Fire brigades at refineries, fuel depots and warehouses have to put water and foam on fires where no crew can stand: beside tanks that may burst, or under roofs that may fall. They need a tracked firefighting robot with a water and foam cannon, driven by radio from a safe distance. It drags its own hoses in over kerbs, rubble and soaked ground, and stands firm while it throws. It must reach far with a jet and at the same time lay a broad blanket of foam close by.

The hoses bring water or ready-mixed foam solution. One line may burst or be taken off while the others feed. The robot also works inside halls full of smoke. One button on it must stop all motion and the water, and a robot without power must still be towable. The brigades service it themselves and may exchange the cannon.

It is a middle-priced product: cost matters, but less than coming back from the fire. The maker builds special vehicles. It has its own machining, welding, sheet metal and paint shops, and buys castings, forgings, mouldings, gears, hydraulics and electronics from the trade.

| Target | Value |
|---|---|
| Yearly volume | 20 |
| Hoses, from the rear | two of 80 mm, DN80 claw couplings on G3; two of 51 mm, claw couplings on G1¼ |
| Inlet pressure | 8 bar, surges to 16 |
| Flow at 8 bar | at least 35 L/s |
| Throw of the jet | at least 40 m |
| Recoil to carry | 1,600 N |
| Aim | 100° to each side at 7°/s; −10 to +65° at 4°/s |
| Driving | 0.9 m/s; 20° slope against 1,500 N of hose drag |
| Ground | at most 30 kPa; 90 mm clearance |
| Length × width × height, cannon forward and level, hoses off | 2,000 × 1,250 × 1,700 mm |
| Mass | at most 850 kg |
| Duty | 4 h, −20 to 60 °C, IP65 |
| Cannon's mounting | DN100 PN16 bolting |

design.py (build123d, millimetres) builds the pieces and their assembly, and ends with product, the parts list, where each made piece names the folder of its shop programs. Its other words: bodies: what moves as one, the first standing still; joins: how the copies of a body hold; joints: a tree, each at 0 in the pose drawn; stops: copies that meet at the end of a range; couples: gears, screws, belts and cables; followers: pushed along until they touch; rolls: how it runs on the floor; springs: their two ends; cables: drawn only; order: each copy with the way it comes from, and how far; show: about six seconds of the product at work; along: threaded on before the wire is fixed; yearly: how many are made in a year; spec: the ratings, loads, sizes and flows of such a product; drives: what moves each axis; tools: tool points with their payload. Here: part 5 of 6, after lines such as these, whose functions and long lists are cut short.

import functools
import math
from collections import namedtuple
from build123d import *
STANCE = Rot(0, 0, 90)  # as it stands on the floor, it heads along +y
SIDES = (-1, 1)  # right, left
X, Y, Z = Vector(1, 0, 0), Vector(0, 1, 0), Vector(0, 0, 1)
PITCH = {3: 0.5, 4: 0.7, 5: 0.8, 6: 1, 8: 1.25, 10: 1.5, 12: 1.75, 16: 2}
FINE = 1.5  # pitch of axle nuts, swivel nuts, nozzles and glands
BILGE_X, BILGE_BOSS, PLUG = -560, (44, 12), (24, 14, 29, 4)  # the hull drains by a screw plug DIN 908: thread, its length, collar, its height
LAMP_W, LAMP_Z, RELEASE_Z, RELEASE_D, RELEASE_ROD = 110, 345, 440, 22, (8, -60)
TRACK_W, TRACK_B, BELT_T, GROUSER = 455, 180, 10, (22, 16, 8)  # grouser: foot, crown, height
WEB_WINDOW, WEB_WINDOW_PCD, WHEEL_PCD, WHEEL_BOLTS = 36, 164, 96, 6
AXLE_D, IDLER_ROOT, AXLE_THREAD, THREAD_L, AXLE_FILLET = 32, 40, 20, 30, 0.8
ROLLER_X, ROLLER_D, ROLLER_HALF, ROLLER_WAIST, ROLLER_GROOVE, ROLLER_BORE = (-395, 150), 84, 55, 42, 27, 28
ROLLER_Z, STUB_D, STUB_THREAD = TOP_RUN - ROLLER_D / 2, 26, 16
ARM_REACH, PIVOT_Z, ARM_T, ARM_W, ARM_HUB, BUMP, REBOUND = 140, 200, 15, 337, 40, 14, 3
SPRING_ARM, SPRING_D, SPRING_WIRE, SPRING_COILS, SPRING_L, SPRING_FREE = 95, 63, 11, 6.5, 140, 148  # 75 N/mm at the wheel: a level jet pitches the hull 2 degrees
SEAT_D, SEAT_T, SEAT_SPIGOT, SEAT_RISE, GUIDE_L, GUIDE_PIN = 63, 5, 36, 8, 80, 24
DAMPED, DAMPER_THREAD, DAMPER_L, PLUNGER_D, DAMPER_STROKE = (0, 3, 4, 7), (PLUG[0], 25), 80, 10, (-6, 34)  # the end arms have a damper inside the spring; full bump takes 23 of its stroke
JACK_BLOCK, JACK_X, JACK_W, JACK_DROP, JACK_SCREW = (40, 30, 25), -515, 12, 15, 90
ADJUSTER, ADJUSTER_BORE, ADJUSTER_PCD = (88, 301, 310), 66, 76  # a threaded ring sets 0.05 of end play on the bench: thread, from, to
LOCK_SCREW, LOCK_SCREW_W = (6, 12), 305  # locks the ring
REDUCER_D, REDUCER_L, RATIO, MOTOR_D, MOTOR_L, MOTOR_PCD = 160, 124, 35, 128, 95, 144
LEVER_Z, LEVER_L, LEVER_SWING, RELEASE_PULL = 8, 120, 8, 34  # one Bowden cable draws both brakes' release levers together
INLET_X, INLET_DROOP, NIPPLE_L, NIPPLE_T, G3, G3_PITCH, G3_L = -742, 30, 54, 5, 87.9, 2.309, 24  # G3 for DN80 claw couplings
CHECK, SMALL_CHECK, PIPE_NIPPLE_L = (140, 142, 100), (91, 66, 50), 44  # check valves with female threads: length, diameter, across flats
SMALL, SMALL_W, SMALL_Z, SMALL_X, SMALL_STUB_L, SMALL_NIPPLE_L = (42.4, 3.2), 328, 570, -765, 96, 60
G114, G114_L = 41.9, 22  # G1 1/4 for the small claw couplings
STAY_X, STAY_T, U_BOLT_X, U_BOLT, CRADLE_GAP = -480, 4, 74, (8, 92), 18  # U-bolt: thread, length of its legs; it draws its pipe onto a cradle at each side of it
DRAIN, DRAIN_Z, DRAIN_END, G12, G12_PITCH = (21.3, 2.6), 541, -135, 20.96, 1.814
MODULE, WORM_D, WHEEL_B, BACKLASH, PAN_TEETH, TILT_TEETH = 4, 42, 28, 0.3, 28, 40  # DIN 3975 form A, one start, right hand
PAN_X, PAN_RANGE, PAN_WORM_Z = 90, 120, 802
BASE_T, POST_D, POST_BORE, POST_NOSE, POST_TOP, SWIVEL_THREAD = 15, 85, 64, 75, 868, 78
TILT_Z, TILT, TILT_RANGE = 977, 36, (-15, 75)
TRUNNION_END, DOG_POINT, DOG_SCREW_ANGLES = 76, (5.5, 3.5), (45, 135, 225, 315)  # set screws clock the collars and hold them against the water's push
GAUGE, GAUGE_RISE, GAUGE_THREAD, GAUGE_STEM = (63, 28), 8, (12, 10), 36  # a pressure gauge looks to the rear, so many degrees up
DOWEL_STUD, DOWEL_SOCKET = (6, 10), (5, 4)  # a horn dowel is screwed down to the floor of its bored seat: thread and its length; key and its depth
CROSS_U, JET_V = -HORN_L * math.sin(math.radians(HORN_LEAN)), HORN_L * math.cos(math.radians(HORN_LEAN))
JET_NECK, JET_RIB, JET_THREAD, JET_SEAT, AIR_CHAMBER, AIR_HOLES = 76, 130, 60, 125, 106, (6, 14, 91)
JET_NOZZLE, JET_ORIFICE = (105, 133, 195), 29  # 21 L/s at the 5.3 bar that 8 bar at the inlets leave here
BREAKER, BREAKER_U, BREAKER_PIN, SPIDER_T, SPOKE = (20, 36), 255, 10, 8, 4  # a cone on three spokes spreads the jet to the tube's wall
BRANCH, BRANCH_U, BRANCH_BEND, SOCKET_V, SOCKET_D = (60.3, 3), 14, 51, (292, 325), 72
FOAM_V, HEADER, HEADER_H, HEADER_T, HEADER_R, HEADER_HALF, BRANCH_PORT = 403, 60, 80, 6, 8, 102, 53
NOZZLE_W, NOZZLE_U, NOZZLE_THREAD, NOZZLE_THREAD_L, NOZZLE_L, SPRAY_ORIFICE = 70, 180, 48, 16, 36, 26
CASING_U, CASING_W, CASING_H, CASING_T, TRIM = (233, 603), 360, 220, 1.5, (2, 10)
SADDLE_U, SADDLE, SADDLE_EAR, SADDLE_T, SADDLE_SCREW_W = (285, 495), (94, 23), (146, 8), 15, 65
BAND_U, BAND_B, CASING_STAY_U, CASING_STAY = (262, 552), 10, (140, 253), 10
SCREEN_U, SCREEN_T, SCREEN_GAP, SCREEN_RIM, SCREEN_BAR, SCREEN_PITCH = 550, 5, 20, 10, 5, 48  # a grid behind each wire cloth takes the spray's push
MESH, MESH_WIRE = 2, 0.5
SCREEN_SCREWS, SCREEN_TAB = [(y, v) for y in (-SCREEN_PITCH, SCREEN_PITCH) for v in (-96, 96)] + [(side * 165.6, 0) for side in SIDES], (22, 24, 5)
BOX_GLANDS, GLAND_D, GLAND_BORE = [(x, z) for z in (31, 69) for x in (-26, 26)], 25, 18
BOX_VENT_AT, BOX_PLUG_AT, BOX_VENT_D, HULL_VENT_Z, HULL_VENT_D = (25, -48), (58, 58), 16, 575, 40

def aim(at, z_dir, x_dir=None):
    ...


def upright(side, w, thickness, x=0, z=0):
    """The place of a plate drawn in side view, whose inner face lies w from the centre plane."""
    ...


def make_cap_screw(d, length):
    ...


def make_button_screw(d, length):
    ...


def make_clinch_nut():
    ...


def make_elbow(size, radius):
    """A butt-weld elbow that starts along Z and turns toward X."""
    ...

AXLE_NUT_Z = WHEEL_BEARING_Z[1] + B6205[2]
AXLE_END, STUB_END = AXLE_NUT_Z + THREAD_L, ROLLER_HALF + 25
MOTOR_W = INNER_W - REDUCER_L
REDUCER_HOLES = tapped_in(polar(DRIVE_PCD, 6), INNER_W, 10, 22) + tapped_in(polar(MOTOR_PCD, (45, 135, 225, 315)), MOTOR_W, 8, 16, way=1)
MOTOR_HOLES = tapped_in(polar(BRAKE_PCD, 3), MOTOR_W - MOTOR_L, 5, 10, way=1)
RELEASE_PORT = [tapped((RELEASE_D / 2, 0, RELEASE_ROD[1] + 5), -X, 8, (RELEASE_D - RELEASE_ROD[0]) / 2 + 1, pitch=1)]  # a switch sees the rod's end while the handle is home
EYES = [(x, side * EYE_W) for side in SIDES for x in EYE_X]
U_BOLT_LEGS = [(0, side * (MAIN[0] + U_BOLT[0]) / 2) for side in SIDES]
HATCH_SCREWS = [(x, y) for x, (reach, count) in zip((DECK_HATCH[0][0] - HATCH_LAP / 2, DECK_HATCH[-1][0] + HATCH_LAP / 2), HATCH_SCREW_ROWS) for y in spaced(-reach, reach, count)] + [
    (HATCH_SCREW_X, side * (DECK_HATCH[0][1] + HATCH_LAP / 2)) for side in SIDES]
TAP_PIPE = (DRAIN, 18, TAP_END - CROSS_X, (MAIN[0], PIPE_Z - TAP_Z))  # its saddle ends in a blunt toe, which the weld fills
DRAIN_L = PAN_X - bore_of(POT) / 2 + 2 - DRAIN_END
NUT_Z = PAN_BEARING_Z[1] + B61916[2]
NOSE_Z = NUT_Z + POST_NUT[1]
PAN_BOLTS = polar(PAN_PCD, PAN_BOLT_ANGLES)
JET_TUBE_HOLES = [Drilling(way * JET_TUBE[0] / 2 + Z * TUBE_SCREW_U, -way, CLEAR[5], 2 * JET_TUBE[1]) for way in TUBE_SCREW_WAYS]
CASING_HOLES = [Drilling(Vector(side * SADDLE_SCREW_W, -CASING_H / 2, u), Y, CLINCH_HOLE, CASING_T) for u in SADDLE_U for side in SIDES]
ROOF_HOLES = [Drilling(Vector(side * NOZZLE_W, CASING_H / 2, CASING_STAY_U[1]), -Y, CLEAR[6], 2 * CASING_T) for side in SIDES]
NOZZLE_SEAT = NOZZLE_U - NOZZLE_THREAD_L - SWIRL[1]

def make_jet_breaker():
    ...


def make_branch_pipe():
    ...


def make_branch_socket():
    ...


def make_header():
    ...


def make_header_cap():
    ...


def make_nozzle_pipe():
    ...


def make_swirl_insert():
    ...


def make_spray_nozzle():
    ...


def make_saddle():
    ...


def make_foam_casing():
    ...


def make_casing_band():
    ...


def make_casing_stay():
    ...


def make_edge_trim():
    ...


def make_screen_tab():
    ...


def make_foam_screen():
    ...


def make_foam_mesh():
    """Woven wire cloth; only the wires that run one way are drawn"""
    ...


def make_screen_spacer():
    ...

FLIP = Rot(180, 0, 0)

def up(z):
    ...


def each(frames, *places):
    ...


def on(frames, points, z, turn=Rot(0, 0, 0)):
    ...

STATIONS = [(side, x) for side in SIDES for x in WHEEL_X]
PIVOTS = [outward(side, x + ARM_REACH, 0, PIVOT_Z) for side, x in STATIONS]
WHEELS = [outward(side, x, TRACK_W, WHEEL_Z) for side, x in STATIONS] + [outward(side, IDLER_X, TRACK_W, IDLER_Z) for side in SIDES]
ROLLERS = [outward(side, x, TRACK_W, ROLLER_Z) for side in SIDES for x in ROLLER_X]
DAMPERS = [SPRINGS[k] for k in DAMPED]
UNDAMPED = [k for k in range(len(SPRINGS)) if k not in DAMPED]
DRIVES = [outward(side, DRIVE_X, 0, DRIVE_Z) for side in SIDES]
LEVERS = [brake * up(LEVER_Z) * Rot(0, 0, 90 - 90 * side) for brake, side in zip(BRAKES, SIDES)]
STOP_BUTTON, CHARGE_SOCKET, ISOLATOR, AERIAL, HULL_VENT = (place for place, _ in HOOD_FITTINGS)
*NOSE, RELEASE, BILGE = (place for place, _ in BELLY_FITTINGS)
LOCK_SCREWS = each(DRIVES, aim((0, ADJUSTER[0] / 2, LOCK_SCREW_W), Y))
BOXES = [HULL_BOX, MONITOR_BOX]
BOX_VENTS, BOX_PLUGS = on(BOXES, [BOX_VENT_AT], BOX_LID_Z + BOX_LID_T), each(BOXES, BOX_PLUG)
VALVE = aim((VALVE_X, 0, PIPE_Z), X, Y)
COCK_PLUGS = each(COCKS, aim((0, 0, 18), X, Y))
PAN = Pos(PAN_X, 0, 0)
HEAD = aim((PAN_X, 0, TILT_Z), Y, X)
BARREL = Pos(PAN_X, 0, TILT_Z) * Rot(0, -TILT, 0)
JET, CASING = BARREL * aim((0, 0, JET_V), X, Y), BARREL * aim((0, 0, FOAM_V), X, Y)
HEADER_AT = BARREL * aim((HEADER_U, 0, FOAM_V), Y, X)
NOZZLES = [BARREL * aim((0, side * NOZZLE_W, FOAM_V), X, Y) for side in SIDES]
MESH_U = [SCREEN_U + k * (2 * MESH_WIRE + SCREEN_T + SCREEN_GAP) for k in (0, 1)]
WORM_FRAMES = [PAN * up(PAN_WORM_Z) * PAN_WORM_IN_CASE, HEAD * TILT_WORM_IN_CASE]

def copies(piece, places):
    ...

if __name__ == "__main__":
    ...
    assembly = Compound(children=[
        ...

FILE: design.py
        STANCE * JET * up(BREAKER_U) * make_jet_breaker(),  # Jet breaker-1
        *copies(make_saddle(), each([JET], *[up(u - SADDLE_T / 2) for u in SADDLE_U])),  # Saddle
        *copies(make_button_screw(5, 8), [JET * aim(h.at, -h.along) for h in JET_TUBE_HOLES] + [CASING * aim(h.at, Y) for h in ROOF_HOLES]),  # Barrel screw A2 with thread lock
        *copies(make_cap_screw(5, 14), [CASING * aim(h.at - Y * SADDLE_EAR[1], -Y) for h in CASING_HOLES]),  # Saddle screw A2 with thread lock
        *copies(make_clinch_nut(), [CASING * aim(h.at + Y * CASING_T, Y) for h in CASING_HOLES]),  # Casing nut
        STANCE * BARREL * aim((BRANCH_U, 0, JET_V), Z, Y) * make_branch_pipe(),  # Branch pipe-1
        STANCE * BARREL * Pos(BRANCH_U, 0) * make_branch_socket(),  # Branch socket-1
        STANCE * BARREL * Pos(BRANCH_U, 0, FOAM_V - BRANCH_BEND) * make_elbow(BRANCH, BRANCH_BEND),  # Branch elbow-1
        STANCE * HEADER_AT * make_header(),  # Nozzle header-1
        *copies(make_header_cap(), each([HEADER_AT], FLIP * up(HEADER_HALF), up(HEADER_HALF))),  # Header cap
        *copies(make_nozzle_pipe(), NOZZLES),  # Nozzle pipe
        *copies(make_swirl_insert(), each(NOZZLES, up(NOZZLE_SEAT))),  # Swirl insert
        *copies(make_spray_nozzle(), each(NOZZLES, up(NOZZLE_U))),  # Spray nozzle
        STANCE * CASING * make_foam_casing(),  # Foam casing-1
        *copies(make_casing_band(), each([CASING], *map(up, BAND_U))),  # Casing band
        *copies(make_casing_stay(), [BARREL * upright(side, NOZZLE_W - CASING_STAY / 2, CASING_STAY, 0, FOAM_V) for side in SIDES]),  # Casing stay
        *copies(make_edge_trim(), each([CASING], up(CASING_U[0]), up(CASING_U[1]) * FLIP)),  # Edge trim
        *copies(make_screen_tab(), [CASING * Pos(y, v, SCREEN_U - SCREEN_TAB[2]) * Rot(0, 0, 180 * (v < 0) if v else math.copysign(90, -y)) for y, v in SCREEN_SCREWS]),  # Screen tab
        *copies(make_foam_mesh(), each([CASING], *map(up, MESH_U))),  # Foam mesh
        *copies(make_foam_screen(), each([CASING * up(2 * MESH_WIRE)], *map(up, MESH_U))),  # Foam screen
        *copies(make_screen_spacer(), on([CASING], SCREEN_SCREWS, MESH_U[1] - SCREEN_GAP)),  # Screen spacer
        *copies(make_cap_screw(5, 40), on([CASING], SCREEN_SCREWS, MESH_U[1] + 2 * MESH_WIRE + SCREEN_T)),  # Screen screw
    ])


RED, DARK, OLIVE, ORANGE, WHITE = "#c8141e paint", "#17181a paint", "#34372a paint", "#e0402c paint", "#f0f0ec paint"
S235, S355, SS, ALU = "mild steel S235", "structural steel S355", "stainless steel 304", "aluminium 6061-T6"


def thread(male, d, pitch, start, end):
    """A thread along Z between two heights, or between two points."""
    start, end = ((0, 0, v) if isinstance(v, (int, float)) else tuple(v) for v in (start, end))
    return {"male": male, "d": d, "pitch": pitch, "from": start, "to": end}


def threads_of(holes):
    return [thread(False, h.d, h.pitch, h.at, h.at + h.along * h.thread) for h in holes if h.thread]


def made(material, finish, *names, **more):
    return {name: {"folder": name.lower().replace(" ", "_"), "material": material, "finish": finish, **more} for name in names}


def bought(sold_as, *names, **more):
    return {name: {"bought": sold_as, **more} for name in names}


def unit(name, sold_as, material, finish, grams, *threads):
    return bought(sold_as, name, material=material, finish=finish, grams=grams, **({"threads": list(threads)} if threads else {}))


def panel_nut(name, d, sold_as=None):
    return unit(name, sold_as or f"panel nut M{d}x1.5", "brass", "nickel", d / 2, thread(False, d, FINE, 0, 5))


TAPER, THIN = "taper roller bearing 30209, 45 x 85 x 20.75", "ball bearing 61916-2RS, 80 x 110 x 16, stainless, sealed, 21 kN static"
WHEEL_BEARING, ROLLER_BEARING = "ball bearing 6205-2RS, 25 x 52 x 15, sealed", "ball bearing 6004-2RS, 20 x 42 x 12, stainless, sealed"
DAMPER = "hydraulic damper M24 x 1.5 with hardened 10 mm rod, wiper and return spring, stroke 40, 11 kN s/m up to 3 kN"
REDUCER = f"planetary reducer {RATIO}:1, 260 N m rated, 600 N m peak, hollow keyed output"
TRACK_MOTOR = "brushless motor 48 V 2 kW, 3000 rpm, 6.4 N m, with Hall sensors and encoder"
BRAKE, PULL = "enclosed spring-applied holding brake 8 N m, 24 V 25 W, bore 14, with hand release", "sealed twist-lock pull handle with Bowden cable and switch port M8 x 1, stroke 50"
PAN_MOTOR = "planetary gear motor 62 mm, 24 V 120 W, 41 rpm, 19 N m, IP67, with holding brake, its hand release and multi-turn absolute encoder"
TILT_MOTOR = "planetary gear motor 62 mm, 24 V 200 W, 34 rpm, 40 N m, IP67, with holding brake, its hand release and multi-turn absolute encoder"
ANGULAR = "angular contact ball bearing 7205 B-2RS, 25 x 52 x 15, sealed"
SHUT_OFF = "wafer butterfly valve DN80, 16 bar, plain faces, with 24 V 30 W actuator, 40 N m, end switches and position signal 0 to 10 V"
STOP, ISOLATING = "sealed emergency stop button IP67, 22 mm, latching, 2 NC", "battery isolator switch 60 V 200 A with key"
CLAW, SMALL_CLAW = "claw coupling DN80, G3 head and hose end, EPDM seals", "claw coupling 76 across, G1 1/4 head and end for a 51 hose, EPDM seals"
DRAIN_COCK, EYE, SCREW_PLUG = "mini plug cock G1/2, 16 bar", "swivelling eye bolt M16, 1000 kg in any direction", "screw plug DIN 908 M24 x 1.5"
AXLE_THREADS, PLUG_THREAD = [thread(True, AXLE_THREAD, FINE, AXLE_NUT_Z - 0.5, AXLE_END)], thread(True, PLUG[0], FINE, -PLUG[1], 0)

PIECES = {
    **made(S235, DARK, "Hull side", "Hull belly", "Hull top", "Cross tube", "Tray", "Spring rail", "Backing plate", "Jack block", "Box carrier", "Ear gusset", "Hull rib", "Top rib", "Tow block", "Bilge boss"),
    **made(S355, DARK, "Body pad", "Spring guide", "End plate", "Pivot shaft", "Rebound boss"), **made(S355, OLIVE, "Wheel arm", "Arm boss", "Spring seat", "Idler slide"),
    **made(S355, DARK, "Roller stub", threads=[thread(True, STUB_THREAD, FINE, ROLLER_HALF - 0.5, STUB_END)]),
    **made(S355, OLIVE, "Wheel axle", threads=AXLE_THREADS), **made("alloy steel 42CrMo4", OLIVE, "Idler axle", threads=AXLE_THREADS),
    **made("spring steel", DARK, "Wheel spring"),
    **made(ALU, OLIVE, "Wheel hub", "Hub cap", "Return roller"),
    **made(S355, "zinc steel", "Wheel spacer", "Roller spacer"),
    **made(S235, OLIVE, "Outer web", "Inner web", "Wheel rim"),
    **made(S235, ORANGE, "Rim ring"),
    **made("rubber NR", "#23241f rubber", "Tyre"),
    **made("wear steel 450 HB", "#5c6046 paint", "Sprocket"), **made("steel C45", "#5c6046 paint", "Sprocket hub"),
    **made("steel C45", DARK, "Drive housing", threads=[thread(False, ADJUSTER[0], FINE, ADJUSTER[1], ADJUSTER[2] + 1)]),
    **made("steel C45", "steel", "Adjusting ring", threads=[thread(True, ADJUSTER[0], FINE, *ADJUSTER[1:])]),
    **made("alloy steel 42CrMo4", "steel", "Sprocket shaft", "Worm"),
    **made(SS, "stainless steel", "Seal sleeve"),
    **made(S235, RED, "Hull lid", "Hood frame", "Hood", "Hood cheek", "Body floor", "Right wall", "Left wall", "Front wall", "Rear wall", "Panel post", "Deck",
           "Eye boss", "Eye gusset", "Body foot", "Foot gusset", "Inlet collar", "Pipe stay", "Pipe cradle", "Box shell", "Box end", "Gland plate", "Box lid"),
    **made("aluminium 5052-H32", RED, "Side panel", "Deck hatch"),
    **made("rubber EPDM", "black rubber", "Lid gasket", "Hood gasket", "Flange gasket", "Valve gasket", "Horn seal"), **made("foam", "black rubber", "Box gasket"),
    **made(ALU, "aluminium", "Box pillar"),
    **made("FR4", "green", "Vehicle board", "Monitor board"),
    **made(SS, RED, "Side pipe", "Right cross pipe", "Left cross pipe", "Small pipe", "Valve flange", "Pot flange", "Pot stub", "Pedestal pot",
           "Pedestal foot", "Top flange", "Base flange", "Pan stop", "Riser foot", "Riser", "Tilt head", "Box bracket", "Bracket rib", "Stop collar", "Drive collar", "Tilt dog", "Horn flange",
           "Horn leg", "Horn bridge", "Outlet pipe", "Branch pipe", "Branch socket", "Nozzle header", "Header cap"),
    **made(SS, RED, "Inlet nipple", threads=[thread(True, G3, G3_PITCH, NIPPLE_L - G3_L - 2, NIPPLE_L)]),
    **made(SS, RED, "Pipe nipple", threads=[thread(True, G3, G3_PITCH, PIPE_NIPPLE_L - G3_L - 2, PIPE_NIPPLE_L)]),
    **made(SS, RED, "Small stub", threads=[thread(True, G114, G3_PITCH, SMALL_STUB_L - G114_L - 2, SMALL_STUB_L)]),
    **made(SS, RED, "Small nipple", threads=[thread(True, G114, G3_PITCH, SMALL_NIPPLE_L - G114_L - 2, SMALL_NIPPLE_L)]),
    **made(SS, RED, "Drain pipe", threads=[thread(True, G12, G12_PITCH, DRAIN_L - 16, DRAIN_L)]),
    **made(SS, RED, "Manifold nipple", threads=[thread(True, G12, G12_PITCH, TAP_PIPE[2] - 16, TAP_PIPE[2])]),
    **made(ALU, RED, "Pan sleeve", "Pan gear case", "Tilt gear case", "Gear lid", "Motor adapter", "Worm cover", "Hand knob"),
    **made("phosphor bronze", "bronze", "Pan worm wheel", "Tilt worm wheel"),
    **made(SS, "stainless steel", "Pan spacer", "Trunnion", "Screen tab", "Foam screen", "Jet breaker", "Breaker spider"),
    **made(SS, "stainless steel", "Post nut", threads=[thread(False, SWIVEL_THREAD, FINE, NUT_Z, NOSE_Z)]),
    **made(SS, RED, "Pan post", threads=[thread(True, SWIVEL_THREAD, FINE, NUT_Z - 0.5, NOSE_Z)]),
    **made(SS, RED, "Jet body", threads=[thread(False, JET_THREAD, FINE, JET_NOZZLE[0] - 3, JET_SEAT)]),
    **made(ALU, "anodised aluminium", "Jet nozzle", threads=[thread(True, JET_THREAD, FINE, JET_NOZZLE[0], JET_SEAT - 3)]),
    **made(SS, RED, "Nozzle pipe", threads=[thread(False, NOZZLE_THREAD, FINE, NOZZLE_SEAT + 8, NOZZLE_U)]),
    **made(ALU, DARK, "Spray nozzle", threads=[thread(True, NOZZLE_THREAD, FINE, 3 - NOZZLE_THREAD_L, -3)]),
    **made(ALU, "anodised aluminium", "Swirl insert"),
    **made(SS, WHITE, "Jet tube", "Saddle", "Mouth band"), **made(SS, DARK, "Casing stay"),
    **made(SS, "polished stainless steel", "Foam casing", "Casing band"),
    **made(S235, RED, "Pedestal rib"),
    **bought("ISO10511 M20x1.5", "Axle nut"), **bought("ISO10511 M16x1.5", "Roller nut"), **bought("ISO7040 M8", "U-bolt nut"), **bought("ISO4035 M12", "Jack lock nut"),
    **bought("ISO7089 M12", "Slide washer"), **unit("Pivot washer", "washer ISO 7094, 13.5 x 44 x 4, A2", SS, "stainless steel", 43),
    **unit("Axle washer", "washer ISO 7092, 21 x 34 x 3, 300 HV", "steel", "zinc steel", 13), **unit("Roller washer", "washer ISO 7092, 17 x 28 x 2.5, 300 HV", "steel", "zinc steel", 7.6),
    **unit("Body washer", "washer DIN 7349, 13 x 30 x 6", "steel", "zinc steel", 27),
    **bought("ISO4017 M6x75", "Wheel bolt"), **bought("ISO4017 M10x35", "Sprocket bolt"), **bought("ISO4017 M12x25", "Pivot bolt with thread lock"),
    **bought("ISO4762 M6x90", "Pan bolt"), **bought("ISO4762 M10x80", "Valve bolt"), **bought("ISO4762 M12x20", "Rebound screw"),
    **bought("ISO4762 M5x8", "Clip screw", "Controller screw"), **bought("ISO4762 M5x14", "Saddle screw A2 with thread lock"),
    **bought("ISO4017 M10x40", "Housing bolt"), **bought("ISO4017 M12x30", "Body bolt"), **bought("ISO4017 M12x40", "Slide bolt"),
    **bought("ISO4017 M12x90", "Jack screw"), **bought("ISO4017 M16x35", "Flange bolt"), **bought("ISO4017 M16x35", "End bolt with thread lock", finish="black steel"),
    **bought("ISO4762 M3x6", "Board screw"), **bought("ISO4762 M5x10", "Tray screw"), **bought("ISO4762 M5x12", "Box screw"), **bought("ISO4762 M5x16", "Bracket screw", "Gear motor screw"),
    **bought("ISO4762 M5x20", "Worm cover screw"), **bought("ISO4762 M5x40", "Screen screw"), **bought("ISO4762 M5x50", "Brake screw"),
    **bought("ISO4762 M6x10", "Battery screw"), **bought("ISO4762 M8x25", "Track motor screw", "Horn screw"),
    **bought("ISO7380 M5x8", "Barrel screw A2 with thread lock"), **bought("ISO7380 M5x10", "Panel screw", "Hatch screw", finish=RED), **bought("ISO7380 M6x12", "Cover screw"),
    **bought("ISO10642 M4x12", "Gear lid screw"), **bought("ISO10642 M5x20", "Adapter screw"), **bought("ISO10642 M6x16", "Tilt case screw"),
    **bought("ISO2338 8x16", "Case dowel"), **bought("CLINCH M5", "Clinch nut", "Hatch nut"), **bought("ISO4035 M8x1", "Switch nut"), **bought("STANDOFF M3x10", "Standoff"),
    **bought("CLINCH M5", "Casing nut", material="hardened stainless steel A286", finish="stainless steel"),  # the kind that is made for stainless sheet
    **unit("Wheel bearing outer ring", WHEEL_BEARING, "bearing steel 100Cr6", "ground steel", 85), **unit("Wheel bearing inner ring", WHEEL_BEARING, "bearing steel 100Cr6", "ground steel", 44),
    **unit("Roller bearing outer ring", ROLLER_BEARING, "stainless bearing steel", "ground steel", 45), **unit("Roller bearing inner ring", ROLLER_BEARING, "stainless bearing steel", "ground steel", 23),
    **unit("Horn dowel", "screw-in locating pin 10 f7 x 24, hardened, with hexagon socket, stud M6 x 10 and thread lock", "stainless steel 420", "ground steel", 16,
           thread(True, DOWEL_STUD[0], PITCH[DOWEL_STUD[0]], -DOWEL_STUD[1], 0)),
    **unit("Grease nipple", "stainless lubricating nipple, cone head 6.5, thread M6", SS, "stainless steel", 3, thread(True, 6, 1, -5.5, 0)),
    **unit("Damper body", DAMPER, SS, "stainless steel", 210, thread(True, DAMPER_THREAD[0], FINE, -DAMPER_THREAD[1], 0)), **unit("Damper plunger", DAMPER, "stainless steel 420", "ground steel", 49),
    **unit("Thrust button", "hardened rest button 16 x 4 with a face of R 25, shank 8", "stainless steel 420", "ground steel", 8),
    **unit("Guide plug", SCREW_PLUG, "steel", "zinc steel", 62, PLUG_THREAD), **unit("Bilge plug", SCREW_PLUG, "steel", "zinc steel", 62, PLUG_THREAD),
    **unit("Ring lock screw", "set screw M6 x 12 with brass pad and thread lock", SS, "stainless steel", 2, thread(True, 6, 1, 0, LOCK_SCREW[1])),
    **unit("U-bolt", "U-bolt M8 for 88.9 pipe, A2", SS, "stainless steel", 133, *[thread(True, 8, 1.25, (x, y, -U_BOLT[1]), (x, y, 40 - U_BOLT[1])) for x, y in U_BOLT_LEGS]),
    **bought("PTFE guide strip 4 x 1.5, cut to length", "Guide ring", material="PTFE", finish="black plastic", grams=3, flexible=True),
    **unit("Worm bearing outer ring", ANGULAR, "bearing steel 100Cr6", "ground steel", 82), **unit("Worm bearing inner ring", ANGULAR, "bearing steel 100Cr6", "ground steel", 50),
    **unit("Collar screw", "dog point set screw ISO 4028 M8 x 20, A4, with thread lock", "stainless steel 316", "stainless steel", 5, thread(True, 8, 1.25, DOG_POINT[1], 20)),
    **bought("ORING 69x3.5", "Post seal", material="rubber NBR"), **bought("ORING 74x3.5", "Trunnion seal", material="rubber NBR"),
    **bought("ORING 72x2.5", "Trunnion end seal", material="rubber NBR"), **bought("ORING 172x2.5", "Gear lid seal", material="rubber NBR"),
    **unit("Drive bearing outer ring", TAPER, "bearing steel 100Cr6", "ground steel", 158), **unit("Drive bearing inner ring", TAPER, "bearing steel 100Cr6", "ground steel", 322),
    **unit("Swivel bearing outer ring", THIN, "stainless bearing steel", "ground steel", 170), **unit("Swivel bearing inner ring", THIN, "stainless bearing steel", "ground steel", 210),
    **unit("Arm bush", "oiled bronze flange bush, bore 32, outside 40, 20 long", "sintered bronze", "bronze", 76),
    **unit("Bump stop", "hollow rubber spring 17 x 32 x 32, polyurethane, 90 Shore A", "rubber PU", "black rubber", 22),
    **unit("Hole plug", "push-in rubber plug 32 mm, flat head 36", "silicone", "#c8141e rubber", 3), **unit("Trunk clip", "cushioned loop clamp for a 12 mm cable, hole 5.5", "steel", "zinc steel", 7),
    **unit("Rubber mount", "rubber mount 20 x 15, M5 stud and M5 nut", "rubber NR on steel plates", "black rubber", 14, thread(True, 5, 0.8, -8, 0), thread(False, 5, 0.8, 7, 15)),
    **unit("Track", "endless rubber track 180 x 42.5 x 85 pitches, flame-retardant, with steel cord, forged steel cores and guide horns", "rubber CR", "#1b1b1b rubber", 23000),
    **unit("Drive seal", "rotary shaft seal 60 x 80 x 8, type AS, nbr", "rubber NBR", "black rubber", 28),
    **unit("Worm seal", "rotary shaft seal 15 x 26 x 7, type AS, nbr", "rubber NBR", "black rubber", 5), **unit("Hub seal", "rotary shaft seal 32 x 52 x 7, type AS, nbr", "rubber NBR", "black rubber", 15),
    **unit("Sleeve seal", "rotary shaft seal 85 x 100 x 9, type AS, nbr", "rubber NBR", "black rubber", 32), **unit("Collar seal", "rotary shaft seal 110 x 130 x 8, type AS, nbr", "rubber NBR", "black rubber", 48),
    **unit("Hub key", "parallel key DIN 6885 A 14 x 9 x 56", "steel C45", "steel", 52), **unit("Reducer key", "parallel key DIN 6885 A 10 x 8 x 45", "steel C45", "steel", 27),
    **unit("Pan key", "parallel key DIN 6885 A 10 x 8 x 36", SS, "stainless steel", 21), **unit("Tilt key", "parallel key DIN 6885 A 8 x 7 x 22", SS, "stainless steel", 9),
    **unit("Reducer case", REDUCER, "steel", "grey paint", 11000, *threads_of(REDUCER_HOLES)),
    **unit("Reducer output", REDUCER, "steel", "steel", 1500), **unit("Reducer input", REDUCER, "steel", "steel", 500),
    **unit("Track motor stator", TRACK_MOTOR, "steel and copper", "black paint", 5600, *threads_of(MOTOR_HOLES)), **unit("Track motor rotor", TRACK_MOTOR, "steel", "steel", 1500),
    **unit("Brake body", BRAKE, S235, "zinc steel", 1356), **unit("Brake rotor", BRAKE, "steel hub, aluminium disc with linings", "black linings", 144), **unit("Brake lever", BRAKE, S235, "zinc steel", 110),
    **unit("Pan motor", PAN_MOTOR, "aluminium", RED, 3200), **unit("Pan motor shaft", PAN_MOTOR, "steel", "steel", 85),
    **unit("Tilt motor", TILT_MOTOR, "aluminium", "black paint", 3700), **unit("Tilt motor shaft", TILT_MOTOR, "steel", "steel", 85),
    **unit("Knob pin", "roll pin 5 x 24, DIN 1481", "spring steel", "oiled spring steel", 2.3),
    **unit("Limit switch", "inductive limit switch M8 x 1, 2 mm on all metals, 24 V, PNP, on while it sees metal, IP67", SS, "stainless steel", 12, thread(True, 8, 1, 0, 34)),
    **unit("Battery", "LiFePO4 battery 51.2 V 150 Ah with protection board, thermistors and CAN", "steel", "#2c3f5c paint", 72000),
    **unit("Traction controller", "brushless motor controller 48 V, 60 A rated, 150 A peak, CAN", "aluminium", "aluminium", 1600),
    **unit("Main contactor", "sealed contactor 200 A with precharge, coil 24 V 4 W", "PBT-GF30", "black plastic", 450),
    **unit("Main fuse", "fuse 200 A 80 V in its holder", "PBT-GF30", "black plastic", 160),
    **unit("Fuse block", "fuse block 80 V: bus bar 250 A with two M8 studs, and three ways for bolt-down fuses to 100 A", "PBT-GF30", "black plastic", 260),
    **unit("Minus bus bar", "covered bus bar 250 A with six M8 studs", "PBT-GF30", "black plastic", 240),
    **unit("Cable duct", "self-adhesive cable duct 40 x 60 with lid, 400 long", "PC-ABS V0", "grey plastic", 180),
    **unit("Charge relay", "sealed two-pole relay 60 V 60 A, coil 12 V from the charger's pilot", "PBT-GF30", "black plastic", 160),
    **unit("Valve relay", "sealed two-pole changeover relay for circuit boards, 8 A, coil 24 V", "PBT-GF30", "black plastic", 13),
    **unit("Tilt sensor", "two-axis tilt sensor for circuit boards", "PBT-GF30", "black plastic", 1),
    **unit("Converter", "DC-DC converter 48 V to 24 V, 20 A, fused", "aluminium", "aluminium", 900),
    **unit("Monitor converter", "DC-DC converter 48 V to 24 V, 25 A, fused", "aluminium", "aluminium", 1000),
    **unit("Loom socket", "panel socket, 8 poles of 16 A, keyed, IP68", "PA6", "black plastic", 30, thread(True, GLAND_D, FINE, -14, 0), thread(True, 22, 1, 4, 16)),
    **unit("Loom plug", "angled plug, 8 poles of 16 A, keyed, with coupling nut, IP68", "PA6", "black plastic", 45, thread(False, 22, 1, 4, 16)),
    **unit("Box vent", "membrane vent M16 x 1.5, IP68", "PA6", "black plastic", 9, thread(True, BOX_VENT_D, FINE, -10, 0)), **panel_nut("Box vent nut", BOX_VENT_D),
    **unit("Box plug", "blanking plug M16 x 1.5 with seal, IP68", "PA6", "black plastic", 4, thread(True, BOX_VENT_D, FINE, -10, 0)), **panel_nut("Box plug nut", BOX_VENT_D),
    **unit("Hull vent", "battery housing vent M40 x 1.5, membrane bursts at 0.1 bar, IP67", "PA6", "black plastic", 45, thread(True, HULL_VENT_D, FINE, -12, 0)), **panel_nut("Hull vent nut", HULL_VENT_D),
    **unit("Brake release body", PULL, SS, "stainless steel", 220, thread(True, RELEASE_D, FINE, -20, 0), *threads_of(RELEASE_PORT)), **unit("Brake release handle", PULL, SS, "black plastic", 60),
    **panel_nut("Brake release nut", RELEASE_D),
    **unit("Radio", "radio control receiver and video transmitter 24 V 12 W, CAN", "aluminium", "grey paint", 400),
    **unit("Head lamp", "LED lamp 24 V 10 W, IP67", "aluminium", "#e8e8e0 plastic", 180, thread(True, GLAND_D, FINE, -14, 0)),
    **unit("Driving camera", "camera 24 V 3 W, IP68", "aluminium", "black paint", 120, thread(True, GLAND_D, FINE, -14, 0)),

    **unit("Cable gland", "cable gland M25 x 1.5 with an insert for its cables, IP68", "PA6", "black plastic", 18, thread(True, GLAND_D, FINE, -10, 0)), **panel_nut("Gland nut", GLAND_D),
    **unit("Emergency stop body", STOP, "PA6", "yellow plastic", 42, thread(True, 22, FINE, -13, 0)), **unit("Emergency stop button", STOP, "PA6", "red plastic", 14),
    **panel_nut("Emergency stop nut", 22),
    **unit("Charging socket", "charging socket 60 V 40 A with pilot contacts, a break contact worked by the plug, and cap, IP67", "PA6", "black plastic", 90, thread(True, 30, FINE, -24, 0)), **panel_nut("Socket nut", 30),
    **unit("Isolator body", ISOLATING, "PA6", "black plastic", 150, thread(True, 24, FINE, -20, 0)), **unit("Isolator key", ISOLATING, "PA6", "red plastic", 15),
    **panel_nut("Isolator nut", 24),
    **unit("Aerial", "dome aerial 433 MHz and 2.4 GHz, IP67", "ASA", "black plastic", 110, thread(True, 16, FINE, -14, 0)), **panel_nut("Aerial nut", 16),
    **unit("Lifting eye", EYE, "forged alloy steel", RED, 280, thread(True, 16, 2, -24, 0)),
    **unit("Tow eye", EYE, "forged alloy steel", "zinc steel", 280, thread(True, 16, 2, -24, 0)),
    **unit("Check valve", "in-line disc check valve G3, PN16, pressed stainless steel, 140 long", SS, "stainless steel", 1900, *[thread(False, G3, G3_PITCH, z, z + G3_L) for z in (0, CHECK[0] - G3_L)]),
    **unit("Small check valve", "in-line disc check valve G1 1/4, PN16, pressed stainless steel, 91 long", SS, "stainless steel", 380,
           *[thread(False, G114, G3_PITCH, z, z + G114_L) for z in (0, SMALL_CHECK[0] - G114_L)]),
    **unit("Manifold elbow", "butt-weld elbow 90 degrees 88.9 x 3, R 76", SS, RED, 770), **unit("Horn elbow", "butt-weld elbow 90 degrees 70 x 3, R 65", SS, RED, 510),
    **unit("Manifold tee", "butt-weld tee 88.9 x 3, 76 to each end", SS, RED, 1150), **unit("Branch elbow", "butt-weld elbow 90 degrees 60.3 x 3, R 51", SS, RED, 345),
    **unit("Shut-off valve body", SHUT_OFF, "stainless steel 316", "blue paint", 6000), **unit("Shut-off valve disc", SHUT_OFF, "stainless steel 316", "stainless steel", 260),
    **unit("Drain cock body", DRAIN_COCK, "brass CW617N", "nickel", 150, thread(False, G12, G12_PITCH, -13, 0)), **unit("Drain cock plug", DRAIN_COCK, "brass CW617N", "nickel", 50),
    **unit("Relief valve", "relief valve G1/2, opens at 16 bar", "brass CW617N", "nickel", 230, thread(False, G12, G12_PITCH, -13, 0)),
    **unit("Cooling nozzle", "deflector nozzle G1/2, fan of 140 degrees, 10 L/min at 8 bar", "brass CW617N", "nickel", 125, thread(False, G12, G12_PITCH, -13, 0)),
    **unit("Gauge stem", "gauge extension M12 x 1.5, 36 long", SS, "stainless steel", 82, thread(True, GAUGE_THREAD[0], FINE, -GAUGE_THREAD[1], 0),
           thread(False, GAUGE_THREAD[0], FINE, GAUGE_STEM - GAUGE_THREAD[1] - 2, GAUGE_STEM)),
    **unit("Pressure gauge", "pressure gauge 63 mm, 0 to 25 bar, glycerine filled, back entry M12 x 1.5", SS, "polished stainless steel", 210, thread(True, GAUGE_THREAD[0], FINE, -GAUGE_THREAD[1], 0)),
    **unit("Inlet coupling", CLAW, "aluminium", "aluminium", 520, thread(False, G3, G3_PITCH, -G3_L, 0)), **unit("Hose coupling", CLAW, "aluminium", "aluminium", 900),
    **unit("Small inlet coupling", SMALL_CLAW, "aluminium", "aluminium", 240, thread(False, G114, G3_PITCH, -G114_L, 0)),
    **unit("Small hose coupling", SMALL_CLAW, "aluminium", "aluminium", 380),
    **unit("Edge trim", "U-section edge trim for 1.5 sheet, joined to a ring", "rubber EPDM", "black rubber", 70),
    **unit("Foam mesh", "woven wire cloth ISO 9044, aperture 2, wire 0.5, cut to shape", "stainless steel 316", "stainless steel", 85),
    **unit("Screen spacer", "spacer sleeve 5.3 x 10 x 20, stainless", SS, "stainless steel", 9),
}


def of(k, *kinds):
    """The copies in the k-th of like assemblies, counted from 0. A kind is a name, or (name, copies in each)."""
    kinds = [(kind, 1) if isinstance(kind, str) else kind for kind in kinds]
    return [f"{name}-{k * count + n + 1}" for name, count in kinds for n in range(count)]


def one(*kinds):
    return of(0, *kinds)


def nos(name, *numbers):
    return [f"{name}-{n}" for n in numbers]


def xyz(vector):
    return [round(v, 4) for v in (STANCE * Pos(Vector(vector))).position]


def point(place, x=0, y=0, z=0):
    return (place * Pos(x, y, z)).position


def heading(place):
    return Plane(place).z_dir


def bearing(kind, k):
    return of(k, f"{kind} bearing outer ring", f"{kind} bearing inner ring")


def button(k):
    """The thrust button of the k-th arm, if that has a damper."""
    return of(DAMPED.index(k), "Thrust button") if k in DAMPED else []


HANDS = ("right", "left")
ARMS = [f"{hand} arm {n}" for hand in HANDS for n in (1, 2, 3, 4)]
ROAD_WHEELS = [name.replace("arm", "wheel") for name in ARMS] + [f"{hand} idler" for hand in HANDS]
WHEEL_SIDES = [side for side, _ in STATIONS] + list(SIDES)
RETURN_ROLLERS = [f"{hand} roller {n}" for hand in HANDS for n in (1, 2)]
AXES, DRAINS, DAMPER_NAMES = ("pan", "tilt"), ("drain", "manifold drain"), [ARMS[k].replace("arm", "damper") for k in DAMPED]
JET_WAY, LIFT_WAY = heading(JET), heading(BARREL)
BOX_KINDS = ("Box shell", "Box end", "Gland plate", ("Box pillar", 4), "Box gasket", "Box lid", ("Box screw", 4), ("Standoff", 4), ("Board screw", 4), ("Cable gland", 4), ("Gland nut", 4), "Box vent", "Box vent nut",
             "Box plug", "Box plug nut")

BODIES = {
    "chassis": one("Hull belly"),
    **{name: of(k, "Wheel arm", "Arm boss", ("Arm bush", 2), "Spring seat", "Wheel axle", ("Wheel bearing inner ring", 2), "Wheel spacer", "Axle washer", "Axle nut", "Grease nipple")
       + button(k) for k, name in enumerate(ARMS)},
    **{name: of(k, "Damper plunger") for k, name in enumerate(DAMPER_NAMES)},
    **{name: of(k, "Wheel hub", ("Wheel bearing outer ring", 2), "Hub seal", "Hub cap", "Outer web", "Inner web", ("Wheel rim", 2), "Rim ring", ("Tyre", 2), ("Wheel bolt", WHEEL_BOLTS))
       for k, name in enumerate(ROAD_WHEELS)},
    **{name: of(k, "Return roller", ("Roller bearing outer ring", 2)) for k, name in enumerate(RETURN_ROLLERS)},
    **{f"{hand} sprocket": of(k, "Sprocket", "Sprocket hub", ("Sprocket bolt", 6), "End plate", "End bolt with thread lock", "Sprocket shaft", "Hub key", "Reducer key", "Seal sleeve",
                              ("Drive bearing inner ring", 2), "Reducer output") for k, hand in enumerate(HANDS)},
    **{f"{hand} rotor": of(k, "Track motor rotor", "Reducer input", "Brake rotor") for k, hand in enumerate(HANDS)},
    "turret": one("Pan sleeve", "Sleeve seal", "Pan gear case", "Riser foot", ("Pan bolt", len(PAN_BOLTS)), "Riser", "Tilt head", "Box bracket", "Bracket rib", ("Bracket screw", 4), "Monitor board",
                  ("Swivel bearing outer ring", 4), "Tilt gear case", ("Tilt case screw", 6), ("Case dowel", 2), "Gear lid", "Gear lid seal", "Collar seal", ("Gear lid screw", 6), ("Limit switch", 4), ("Switch nut", 4),
                  ("Worm bearing outer ring", 4), ("Motor adapter", 2), ("Adapter screw", 8), ("Worm cover", 2), ("Worm seal", 2), ("Worm cover screw", 8), ("Gear motor screw", 8), "Pan motor", "Tilt motor")
              + of(1, *BOX_KINDS) + one("Trunk clip", "Clip screw", "Gauge stem", "Pressure gauge") + nos("Grease nipple", 9, 10),
    **{f"{axis} worm": of(k, "Worm", ("Worm bearing inner ring", 2), "Hand knob", "Knob pin") + one(f"{axis.title()} motor shaft") for k, axis in enumerate(AXES)},
    "barrels": one("Trunnion", ("Trunnion seal", 2), ("Trunnion end seal", 2), ("Horn seal", 2), "Stop collar", "Drive collar", ("Collar screw", 8), "Tilt dog", ("Tilt key", 2), "Tilt worm wheel",
                   ("Horn flange", 2), ("Horn screw", 8), ("Horn dowel", 4), ("Horn elbow", 4), ("Horn leg", 2), "Horn bridge", "Outlet pipe", "Jet body", "Jet nozzle", "Jet tube", "Mouth band",
                   "Breaker spider", "Jet breaker", ("Saddle", 2), ("Barrel screw A2 with thread lock", 6), ("Saddle screw A2 with thread lock", 4), ("Casing nut", 4), "Branch pipe", "Branch socket",
                   "Branch elbow", "Nozzle header", ("Header cap", 2), ("Nozzle pipe", 2), ("Swirl insert", 2), ("Spray nozzle", 2), "Foam casing", ("Casing band", 2), ("Casing stay", 2), ("Edge trim", 2),
                   ("Screen tab", 6), ("Foam mesh", 2), ("Foam screen", 2), ("Screen spacer", 6), ("Screen screw", 6)) + nos("Swivel bearing inner ring", 3, 4),
    **{f"{name} plug": of(k, "Drain cock plug") for k, name in enumerate(DRAINS)}, **{f"{hand} brake lever": of(k, "Brake lever") for k, hand in enumerate(HANDS)},
    "valve disc": one("Shut-off valve disc"), "stop button": one("Emergency stop button"), "isolator key": one("Isolator key"), "release handle": one("Brake release handle"),
}


def onto(base, copies, how="weld"):
    return [[copy, base[0], how] for copy in copies]


def seams(*copies):
    """Welds from each copy to the next."""
    return [[a, b, "weld"] for a, b in zip(copies, copies[1:])]


JOINS = [
    *onto(one("Hull belly"), one(("Hull side", 2), "Hull top", ("Tow block", 4), "Bilge boss")), *onto(one("Hull top"), one(("Hull side", 2), ("Body pad", 6), "Top rib")), *onto(one("Tray"), one(("Pivot shaft", 4), "Cross tube")),
    *[join for k in (0, 1) for join in (
        *onto(of(k, "Hull side"), one(("Pivot shaft", 4), "Cross tube", "Top rib") + of(k, "Spring rail", ("Roller stub", 2), "Jack block", "Backing plate", "Hull rib", ("Ear gusset", 3), ("Rebound boss", 4))),
        *onto(of(k, "Hull side"), nos("Tow block", k + 1, k + 3)), *onto(of(k, "Foot gusset"), one("Body floor", "Front wall")),
        *onto(one(f"{HANDS[k].title()} cross pipe"), nos("Manifold nipple", k + 1, k + 3) + of(k, "Small stub")), *seams(*of(k, "Casing stay", "Nozzle pipe")),
        *onto(one("Hull top"), of(k, ("Ear gusset", 3))), *onto(of(k, "Hull rib"), of(k, "Backing plate") + one("Hull belly")),
        *onto(of(k, "Spring rail"), of(k, ("Spring guide", 4))), *seams(*of(k, "Idler slide", "Idler axle")),
        *onto(of(k, "Drive housing"), of(k, "Drive seal"), "press"), *onto(of(k, "Hull side"), of(k, ("Cable duct", 2)), "glue"),
        *onto(of(k, "Track motor rotor"), of(k, "Reducer input"), "press"),  # a keyed push fit in the reducer's own coupling
        *onto(of(k, "Hood cheek"), one("Hood", "Hood frame")),
        *onto(of(k, "Panel post"), one("Body floor", "Deck")), *onto(one(f"{HANDS[k].title()} wall"), one("Body floor", "Deck", "Rear wall") + of(k, "Pipe stay", "Inlet collar") + of(2 * k, "Eye gusset")),
        *onto(one("Front wall"), of(2 * k + 1, "Eye gusset")),
        *onto(one(f"{HANDS[k].title()} wall"), of(2 * k, ("Clinch nut", 2)), "press"), *onto(one("Front wall"), of(2 * k + 1, ("Clinch nut", 2)), "press"),
        *seams(*of(2 * k + 1, "Pipe nipple"), *of(k, "Manifold elbow"), *one(f"{HANDS[k].title()} cross pipe", "Manifold tee")),
        *onto(of(k, "Side pipe"), of(k, "Inlet nipple") + of(2 * k, "Pipe nipple")), *onto(of(k, "Small pipe"), of(k, ("Small nipple", 2))),
        *onto(one("Body floor"), of(k, ("Pipe cradle", 2))), *onto(of(k, "Box lid"), of(k, "Box gasket"), "glue"),
        *onto(of(k, "Box shell"), of(k, "Box end", "Gland plate")), *onto(of(k, "Box shell"), of(k, ("Standoff", 4)), "press"),
        *onto(of(k, "Worm cover"), of(k, "Worm seal"), "press"), *onto(of(k, "Worm"), of(k, "Knob pin", ("Worm bearing inner ring", 2)), "press"),
        *onto(of(k, "Sprocket shaft"), of(k, ("Drive bearing inner ring", 2)), "press"),
        *seams(*of(k, "Horn flange"), *of(2 * k, "Horn elbow"), *of(k, "Horn leg"), *of(2 * k + 1, "Horn elbow"), "Horn bridge-1"))],
    *[join for k in range(len(ARMS)) for join in (*onto(of(k, "Wheel arm"), of(k, "Arm boss", "Wheel axle", "Spring seat")), *onto(of(k, "Arm boss"), of(k, ("Arm bush", 2)), "press"),
                                                  *onto(of(k, "Spring seat"), button(k), "press"))],
    *[join for k in range(len(WHEELS)) for join in (
        *onto(of(k, "Wheel hub"), of(k, ("Wheel bearing outer ring", 2), "Hub seal", "Hub cap"), "press"),
        *onto(of(2 * k, "Wheel rim"), of(k, "Outer web", "Rim ring")), *onto(of(2 * k + 1, "Wheel rim"), of(k, "Inner web")))],
    *[[*of(k, "Tyre", "Wheel rim"), "glue"] for k in range(2 * len(WHEELS))],
    *[[*of(k, "Bump stop"), *of(n, base), "glue"] for arms, base in ((DAMPED, "Damper body"), (UNDAMPED, "Guide plug")) for n, k in enumerate(arms)],
    *onto(one("Deck"), one(("Hole plug", 4), ("Hatch nut", len(HATCH_SCREWS))), "press"), *onto(one("Front wall"), of(1, ("Hole plug", 4)), "press"),
    *[join for k in range(len(ROLLERS)) for join in onto(of(k, "Return roller"), of(k, ("Roller bearing outer ring", 2)), "press")],
    *[join for k in range(len(EYES)) for join in onto(of(k, "Eye gusset"), of(k, "Eye boss") + one("Body floor", "Deck"))],
    *seams(*one("Hood", "Hood frame")), *onto(one("Body floor"), one("Front wall", "Rear wall", "Pedestal foot", ("Body foot", 6))),
    *onto(one("Deck"), one("Front wall", "Rear wall", "Top flange", ("Eye boss", 4))),
    *seams(*one("Manifold tee", "Valve flange")), *seams(*one("Pot flange", "Pot stub", "Pedestal pot")),
    *onto(one("Pedestal pot"), one("Pedestal foot", "Top flange", "Drain pipe")),
    *[join for k in (0, 1) for join in onto(of(k, "Pedestal rib"), one("Body floor", "Pedestal foot", "Top flange"))],
    *onto(one("Pan sleeve"), nos("Swivel bearing outer ring", 1), "press"), *onto(one("Tilt head"), nos("Swivel bearing outer ring", 3, 4), "press"),
    *onto(one("Trunnion"), one(("Trunnion seal", 2), ("Trunnion end seal", 2)), "press"),  # O-rings stretched into their grooves
    *onto(one("Pan post"), one("Base flange", "Pan stop")), *onto(one("Pan sleeve"), one("Sleeve seal"), "press"), *onto(one("Gear lid"), one("Collar seal"), "press"),
    *onto(one("Tilt head"), one(("Case dowel", 2)), "press"),
    *onto(one("Riser"), one("Riser foot", "Tilt head", "Box bracket", "Bracket rib")), *seams(*one("Box bracket", "Bracket rib")),
    *seams(*one("Stop collar", "Tilt dog")), *onto(one("Drive collar"), one("Tilt worm wheel"), "press"),
    *seams(*one("Horn bridge", "Outlet pipe", "Jet body")), *seams(*one("Outlet pipe", "Branch pipe", "Branch socket", "Branch elbow", "Nozzle header")),
    *onto(one("Nozzle header"), one(("Header cap", 2), ("Nozzle pipe", 2))), *onto(one("Jet tube"), one(("Saddle", 2), "Mouth band", "Breaker spider")), *seams(*one("Breaker spider", "Jet breaker")),
    *onto(one("Foam casing"), one(("Screen tab", 6), ("Casing band", 2))), *onto(one("Foam casing"), one(("Casing nut", 4)), "press"),
    *onto(one("Foam casing"), one(("Edge trim", 2)), "glue"),
    *onto(one("Vehicle board"), one("Valve relay", "Tilt sensor"), "glue"),  # soldered
]


def hinge(name, base, place, axis, moves=None, **more):
    return {"name": name, "type": "hinge", "on": base, "moves": moves or name, "at": xyz(place.position), "axis": xyz(axis), **more}


def slider(name, place, axis, moves=None, **more):
    return {**hinge(name, "chassis", place, axis, moves, **more), "type": "slide"}


TILT_TRAVEL = [end - TILT for end in TILT_RANGE]
JOINTS = [
    *[hinge(name, "chassis", PIVOTS[k] * up(ARM_W), Y, range=[-REBOUND, BUMP]) for k, name in enumerate(ARMS)],
    *[slider(name, DAMPERS[k] * up(SPRING_L - GUIDE_L), Z, range=list(DAMPER_STROKE)) for k, name in enumerate(DAMPER_NAMES)],
    *[hinge(name, ARMS[k] if k < len(ARMS) else "chassis", WHEELS[k], Y) for k, name in enumerate(ROAD_WHEELS)],
    *[hinge(name, "chassis", ROLLERS[k], Y) for k, name in enumerate(RETURN_ROLLERS)],
    *[hinge(f"{hand} {part}", "chassis", DRIVES[k] * up(w), Y) for k, hand in enumerate(HANDS) for part, w in (("sprocket", TRACK_W), ("rotor", MOTOR_W))],
    hinge("pan", "chassis", PAN * up(PAN_WORM_Z), Z, "turret", range=[-PAN_RANGE, PAN_RANGE]),
    hinge("tilt", "turret", HEAD, -Y, "barrels", range=TILT_TRAVEL),
    *[hinge(f"{axis} worm", "turret", WORM_FRAMES[k], heading(WORM_FRAMES[k])) for k, axis in enumerate(AXES)],
    hinge("shut-off", "chassis", VALVE, Y, "valve disc", range=[0, 90]),
    *[hinge(name, "chassis", COCK_PLUGS[k], Z, f"{name} plug", range=[0, 90], holds_by=of(k, "Drain cock body", "Drain cock plug")) for k, name in enumerate(DRAINS)],
    hinge("isolator", "chassis", ISOLATOR, Z, "isolator key", range=[0, 90], holds_by=one("Isolator body", "Isolator key")),
    slider("emergency stop", STOP_BUTTON, -heading(STOP_BUTTON), "stop button", range=[0, 5], holds_by=one("Emergency stop body", "Emergency stop button")),
    slider("brake release", RELEASE, -X, "release handle", range=[0, RELEASE_PULL], holds_by=one("Brake release body", "Brake release handle")),
    *[hinge(f"{hand} brake lever", "chassis", LEVERS[k], X * SIDES[k], range=[0, LEVER_SWING]) for k, hand in enumerate(HANDS)],
]

COUPLES = [
    *[{"follows": f"{hand} rotor", "drive": f"{hand} sprocket", "ratio": RATIO, "between": of(k, "Reducer input", "Reducer output"), "unit": True} for k, hand in enumerate(HANDS)],
    *[{"follows": name, "drive": f"{HANDS[side > 0]} sprocket", "between": of(2 * k, "Tyre") + of(side > 0, "Sprocket"), "belt": of(side > 0, "Track")[0]}
      for k, (name, side) in enumerate(zip(ROAD_WHEELS, WHEEL_SIDES))],
    *[{"follows": name, "drive": f"{HANDS[k // 2]} sprocket", "between": of(k, "Return roller") + of(k // 2, "Sprocket"), "belt": of(k // 2, "Track")[0]} for k, name in enumerate(RETURN_ROLLERS)],
    {"follows": "right brake lever", "drive": "brake release", "ratio": LEVER_SWING / RELEASE_PULL, "cable": True},
    {"follows": "left brake lever", "drive": "right brake lever", "ratio": 1, "cable": True},
    {"follows": "pan worm", "drive": "pan", "ratio": -PAN_TEETH, "between": ["Worm-1", "Pan worm wheel-1"], "planet": True},  # the worm rides on the turret, round the fixed wheel
    {"follows": "tilt worm", "drive": "tilt", "ratio": TILT_TEETH, "between": ["Worm-2", "Tilt worm wheel-1"]},
]

DRIVE_LIST = [
    *[{"joint": f"{hand} sprocket", "by": of(k, "Track motor stator", "Track motor rotor"), "rated": 210, "peak": 500, "speed": 514, "brake": True} for k, hand in enumerate(HANDS)],
    # The worms give 42 % at a friction of 0.11, and the monitor board holds a motor to 1.4 times its rated current. Recoil, weight and seals ask up to 600 N m of the tilt drive.
    {"joint": "pan", "by": one("Pan motor", "Pan motor shaft"), "rated": 220, "peak": 310, "speed": 8.7, "brake": True},
    {"joint": "tilt", "by": one("Tilt motor", "Tilt motor shaft"), "rated": 670, "peak": 940, "speed": 5, "brake": True},
    {"joint": "shut-off", "by": one("Shut-off valve body", "Shut-off valve disc"), "rated": 40, "peak": 50, "speed": 15},
]


# Order of assembly

def put(copies, way=None, travel=0, **more):
    return {"put": copies, **({"from": xyz(way), "travel": travel} if way else {}), **more}


def singly(copies, way, travel):
    return [put([copy], way, travel) for copy in copies]


def routed(copies, *moves):
    return {"put": copies, "path": [xyz(move) for move in moves]}


def group(name, *steps):
    return {"group": name, "steps": list(steps)}


def fit(name, steps, way, travel, **more):
    """Builds a group aside and puts it in."""
    return [group(name, *steps), put([f"@{name}"], way, travel, **more)]


def both_sides(steps):
    return [step for k, side in enumerate(SIDES) for step in steps(k, Y * side)]


def hull_steps():
    return [
        put(one("Hull belly")), *both_sides(lambda k, out: [put(of(k, "Hull side"), out, 20)]),
        put(one(("Pivot shaft", 4)), -Y, 720), put(one("Cross tube"), Z, 350), put(one("Tray"), Z, 300), put(one(("Backing plate", 2)), Z, 260), put(one(("Hull rib", 2)), Z, 150),
        *both_sides(lambda k, out: [put(of(k, ("Roller stub", 2), "Spring rail", "Jack block", ("Rebound boss", 4)), out, 20), put(of(k, ("Spring guide", 4)), -Z, 20)]),
        put(one("Top rib"), Z, 40), put(one("Bilge boss"), -Z, 10), put(one("Hull top"), Z, 20), put(one(("Body pad", 6)), Z, 20), put(one(("Ear gusset", 6)), -Z, 20),
        put(of(0, ("Tow block", 2)), X, 20), put(of(1, ("Tow block", 2)), -X, 20), put(one("Bilge plug", ("Guide plug", len(UNDAMPED))), -Z, 20),
        *[put(of(k, "Damper body", "Damper plunger"), -Z, 85) for k in range(len(DAMPERS))], put(one(("Bump stop", 8)), -Z, 55)]


def drive_steps(k, out):
    power = [put(of(k, "Reducer case", "Reducer output", "Reducer input")), put(of(k, "Track motor stator", "Track motor rotor"), -out, 50), put(of(k, ("Track motor screw", 4)), -out, 30),
             put(of(k, "Brake body", "Brake rotor", "Brake lever"), -out, 30), put(of(k, ("Brake screw", 3)), -out, 55)]
    spindle = [put(of(k, "Sprocket shaft")), put(bearing("Drive", 2 * k), -out, 105), put(bearing("Drive", 2 * k + 1), out, 120), put(of(k, "Reducer key"), X, 15)]
    final = [put(of(k, "Drive housing")), *fit(f"spindle {k + 1}", spindle, -out, 210), put(of(k, "Adjusting ring"), -out, 85), put(of(k, "Ring lock screw"), heading(LOCK_SCREWS[k]), 45),
             put(of(k, "Drive seal"), out, 90), put(of(k, "Seal sleeve"), out, 100), put(of(k, "Hub key"), X, 15)]
    return [
        group(f"power unit {k + 1}", *power), routed([f"@power unit {k + 1}"], -out * 15, -X * 250, -out * 100, Z * 300),
        *fit(f"final drive {k + 1}", final, out, 70), put(of(k, ("Housing bolt", 6)), out, 45),
        *fit(f"sprocket {k + 1}", [put(of(k, "Sprocket hub")), put(of(k, "Sprocket"), -out, 45), put(of(k, ("Sprocket bolt", 6)), -out, 40)], out, 80),
        put(of(k, "End plate"), out, 15), put(of(k, "End bolt with thread lock"), out, 40)]


def arm_steps(k):
    out = Y * WHEEL_SIDES[k]
    arm = [put(of(k, "Wheel arm")), put(of(k, "Arm boss", "Wheel axle"), out, 50), put(of(k, "Spring seat"), Z, 10), put(of(2 * k, "Arm bush"), -out, 25), put(of(2 * k + 1, "Arm bush"), out, 25),
           put(of(k, "Grease nipple") + button(k), Z, 10)]
    return [put(of(k, "Wheel spring"), -Z, 110), *fit(ARMS[k], arm, out, 100, turn={"at": xyz(PIVOTS[k].position), "axis": xyz(Y), "angle": -BUMP}),
            put(of(k, "Pivot washer"), out, 10), put(of(k, "Pivot bolt with thread lock", "Rebound screw"), out, 30)]


def idler_steps(k, out):
    return [*fit(f"idler slide {k + 1}", [put(of(k, "Idler slide")), put(of(k, "Idler axle"), out, 20)], out, 20), put(of(k, ("Slide washer", 4)), out, 10), put(of(k, ("Slide bolt", 4)), out, 40),
            *fit(f"jack {k + 1}", [put(of(k, "Jack screw")), put(of(k, "Jack lock nut"), -X, JACK_SCREW)], X, 70)]


def wheel_steps(k):
    out, name = Y * WHEEL_SIDES[k], ROAD_WHEELS[k]
    outer = [put(of(2 * k, "Wheel rim")), put(of(k, "Outer web"), -out, 10), put(of(k, "Rim ring"), out, 10), put(of(2 * k, "Tyre"), -out, 55)]
    inner = [put(of(2 * k + 1, "Wheel rim")), put(of(k, "Inner web"), out, 10), put(of(2 * k + 1, "Tyre"), out, 55)]
    wheel = [put(of(k, "Wheel hub")), put(bearing("Wheel", 2 * k), -out, 30), put(of(k, "Hub seal"), -out, 10), put(of(k, "Wheel spacer"), out, 95), put(bearing("Wheel", 2 * k + 1), out, 40),
             *fit(f"{name} outer half", outer, out, 30), *fit(f"{name} inner half", inner, -out, 30), put(of(k, ("Wheel bolt", WHEEL_BOLTS)), out, 85)]
    return [*fit(name, wheel, out, 150), put(of(k, "Axle washer"), out, 55), put(of(k, "Axle nut"), out, 55), put(of(k, "Hub cap"), out, 40)]


def roller_steps(k):
    out = heading(ROLLERS[k])
    roller = [put(of(k, "Return roller")), put(bearing("Roller", 2 * k), -out, 15), put(of(k, "Roller spacer"), out, 100), put(bearing("Roller", 2 * k + 1), out, 15)]
    return [*fit(RETURN_ROLLERS[k], roller, out, 140), put(of(k, "Roller washer"), out, 30), put(of(k, "Roller nut"), out, 25)]


def box_steps(k, board, base_screws):
    """A control box on its carrier or bracket, with its lid screwed on last."""
    top, side = heading(BOXES[k]), Plane(BOXES[k]).y_dir
    shell = [put(of(k, "Box shell")), put(of(k, "Box end"), side, 10), put(of(k, "Gland plate"), -side, 10), put(of(k, ("Standoff", 4)), -top, 15),
             put(of(k, ("Cable gland", 4)), -side, 15), put(of(k, ("Gland nut", 4)), side, 12), *board, put(of(k, ("Board screw", 4)), top, 10),
             *fitting_steps(of(k, "Box plug"), of(k, "Box plug nut"), BOX_PLUGS[k], 10)]
    lid = [put(of(k, "Box lid")), put(of(k, "Box gasket"), -top, 10), *fitting_steps(of(k, "Box vent"), of(k, "Box vent nut"), BOX_VENTS[k], 10)]
    return [*fit(f"box {k + 1}", shell, top, 10), put(of(k, ("Box pillar", 4)), top, 95), put(base_screws, -top, 20), *fit(f"box lid {k + 1}", lid, top, 15), put(of(k, ("Box screw", 4)), top, 15)]


def fitting_steps(copies, nut, place, stem):
    return [put(copies, heading(place), stem + 5), put(nut, -heading(place), stem + 5)]
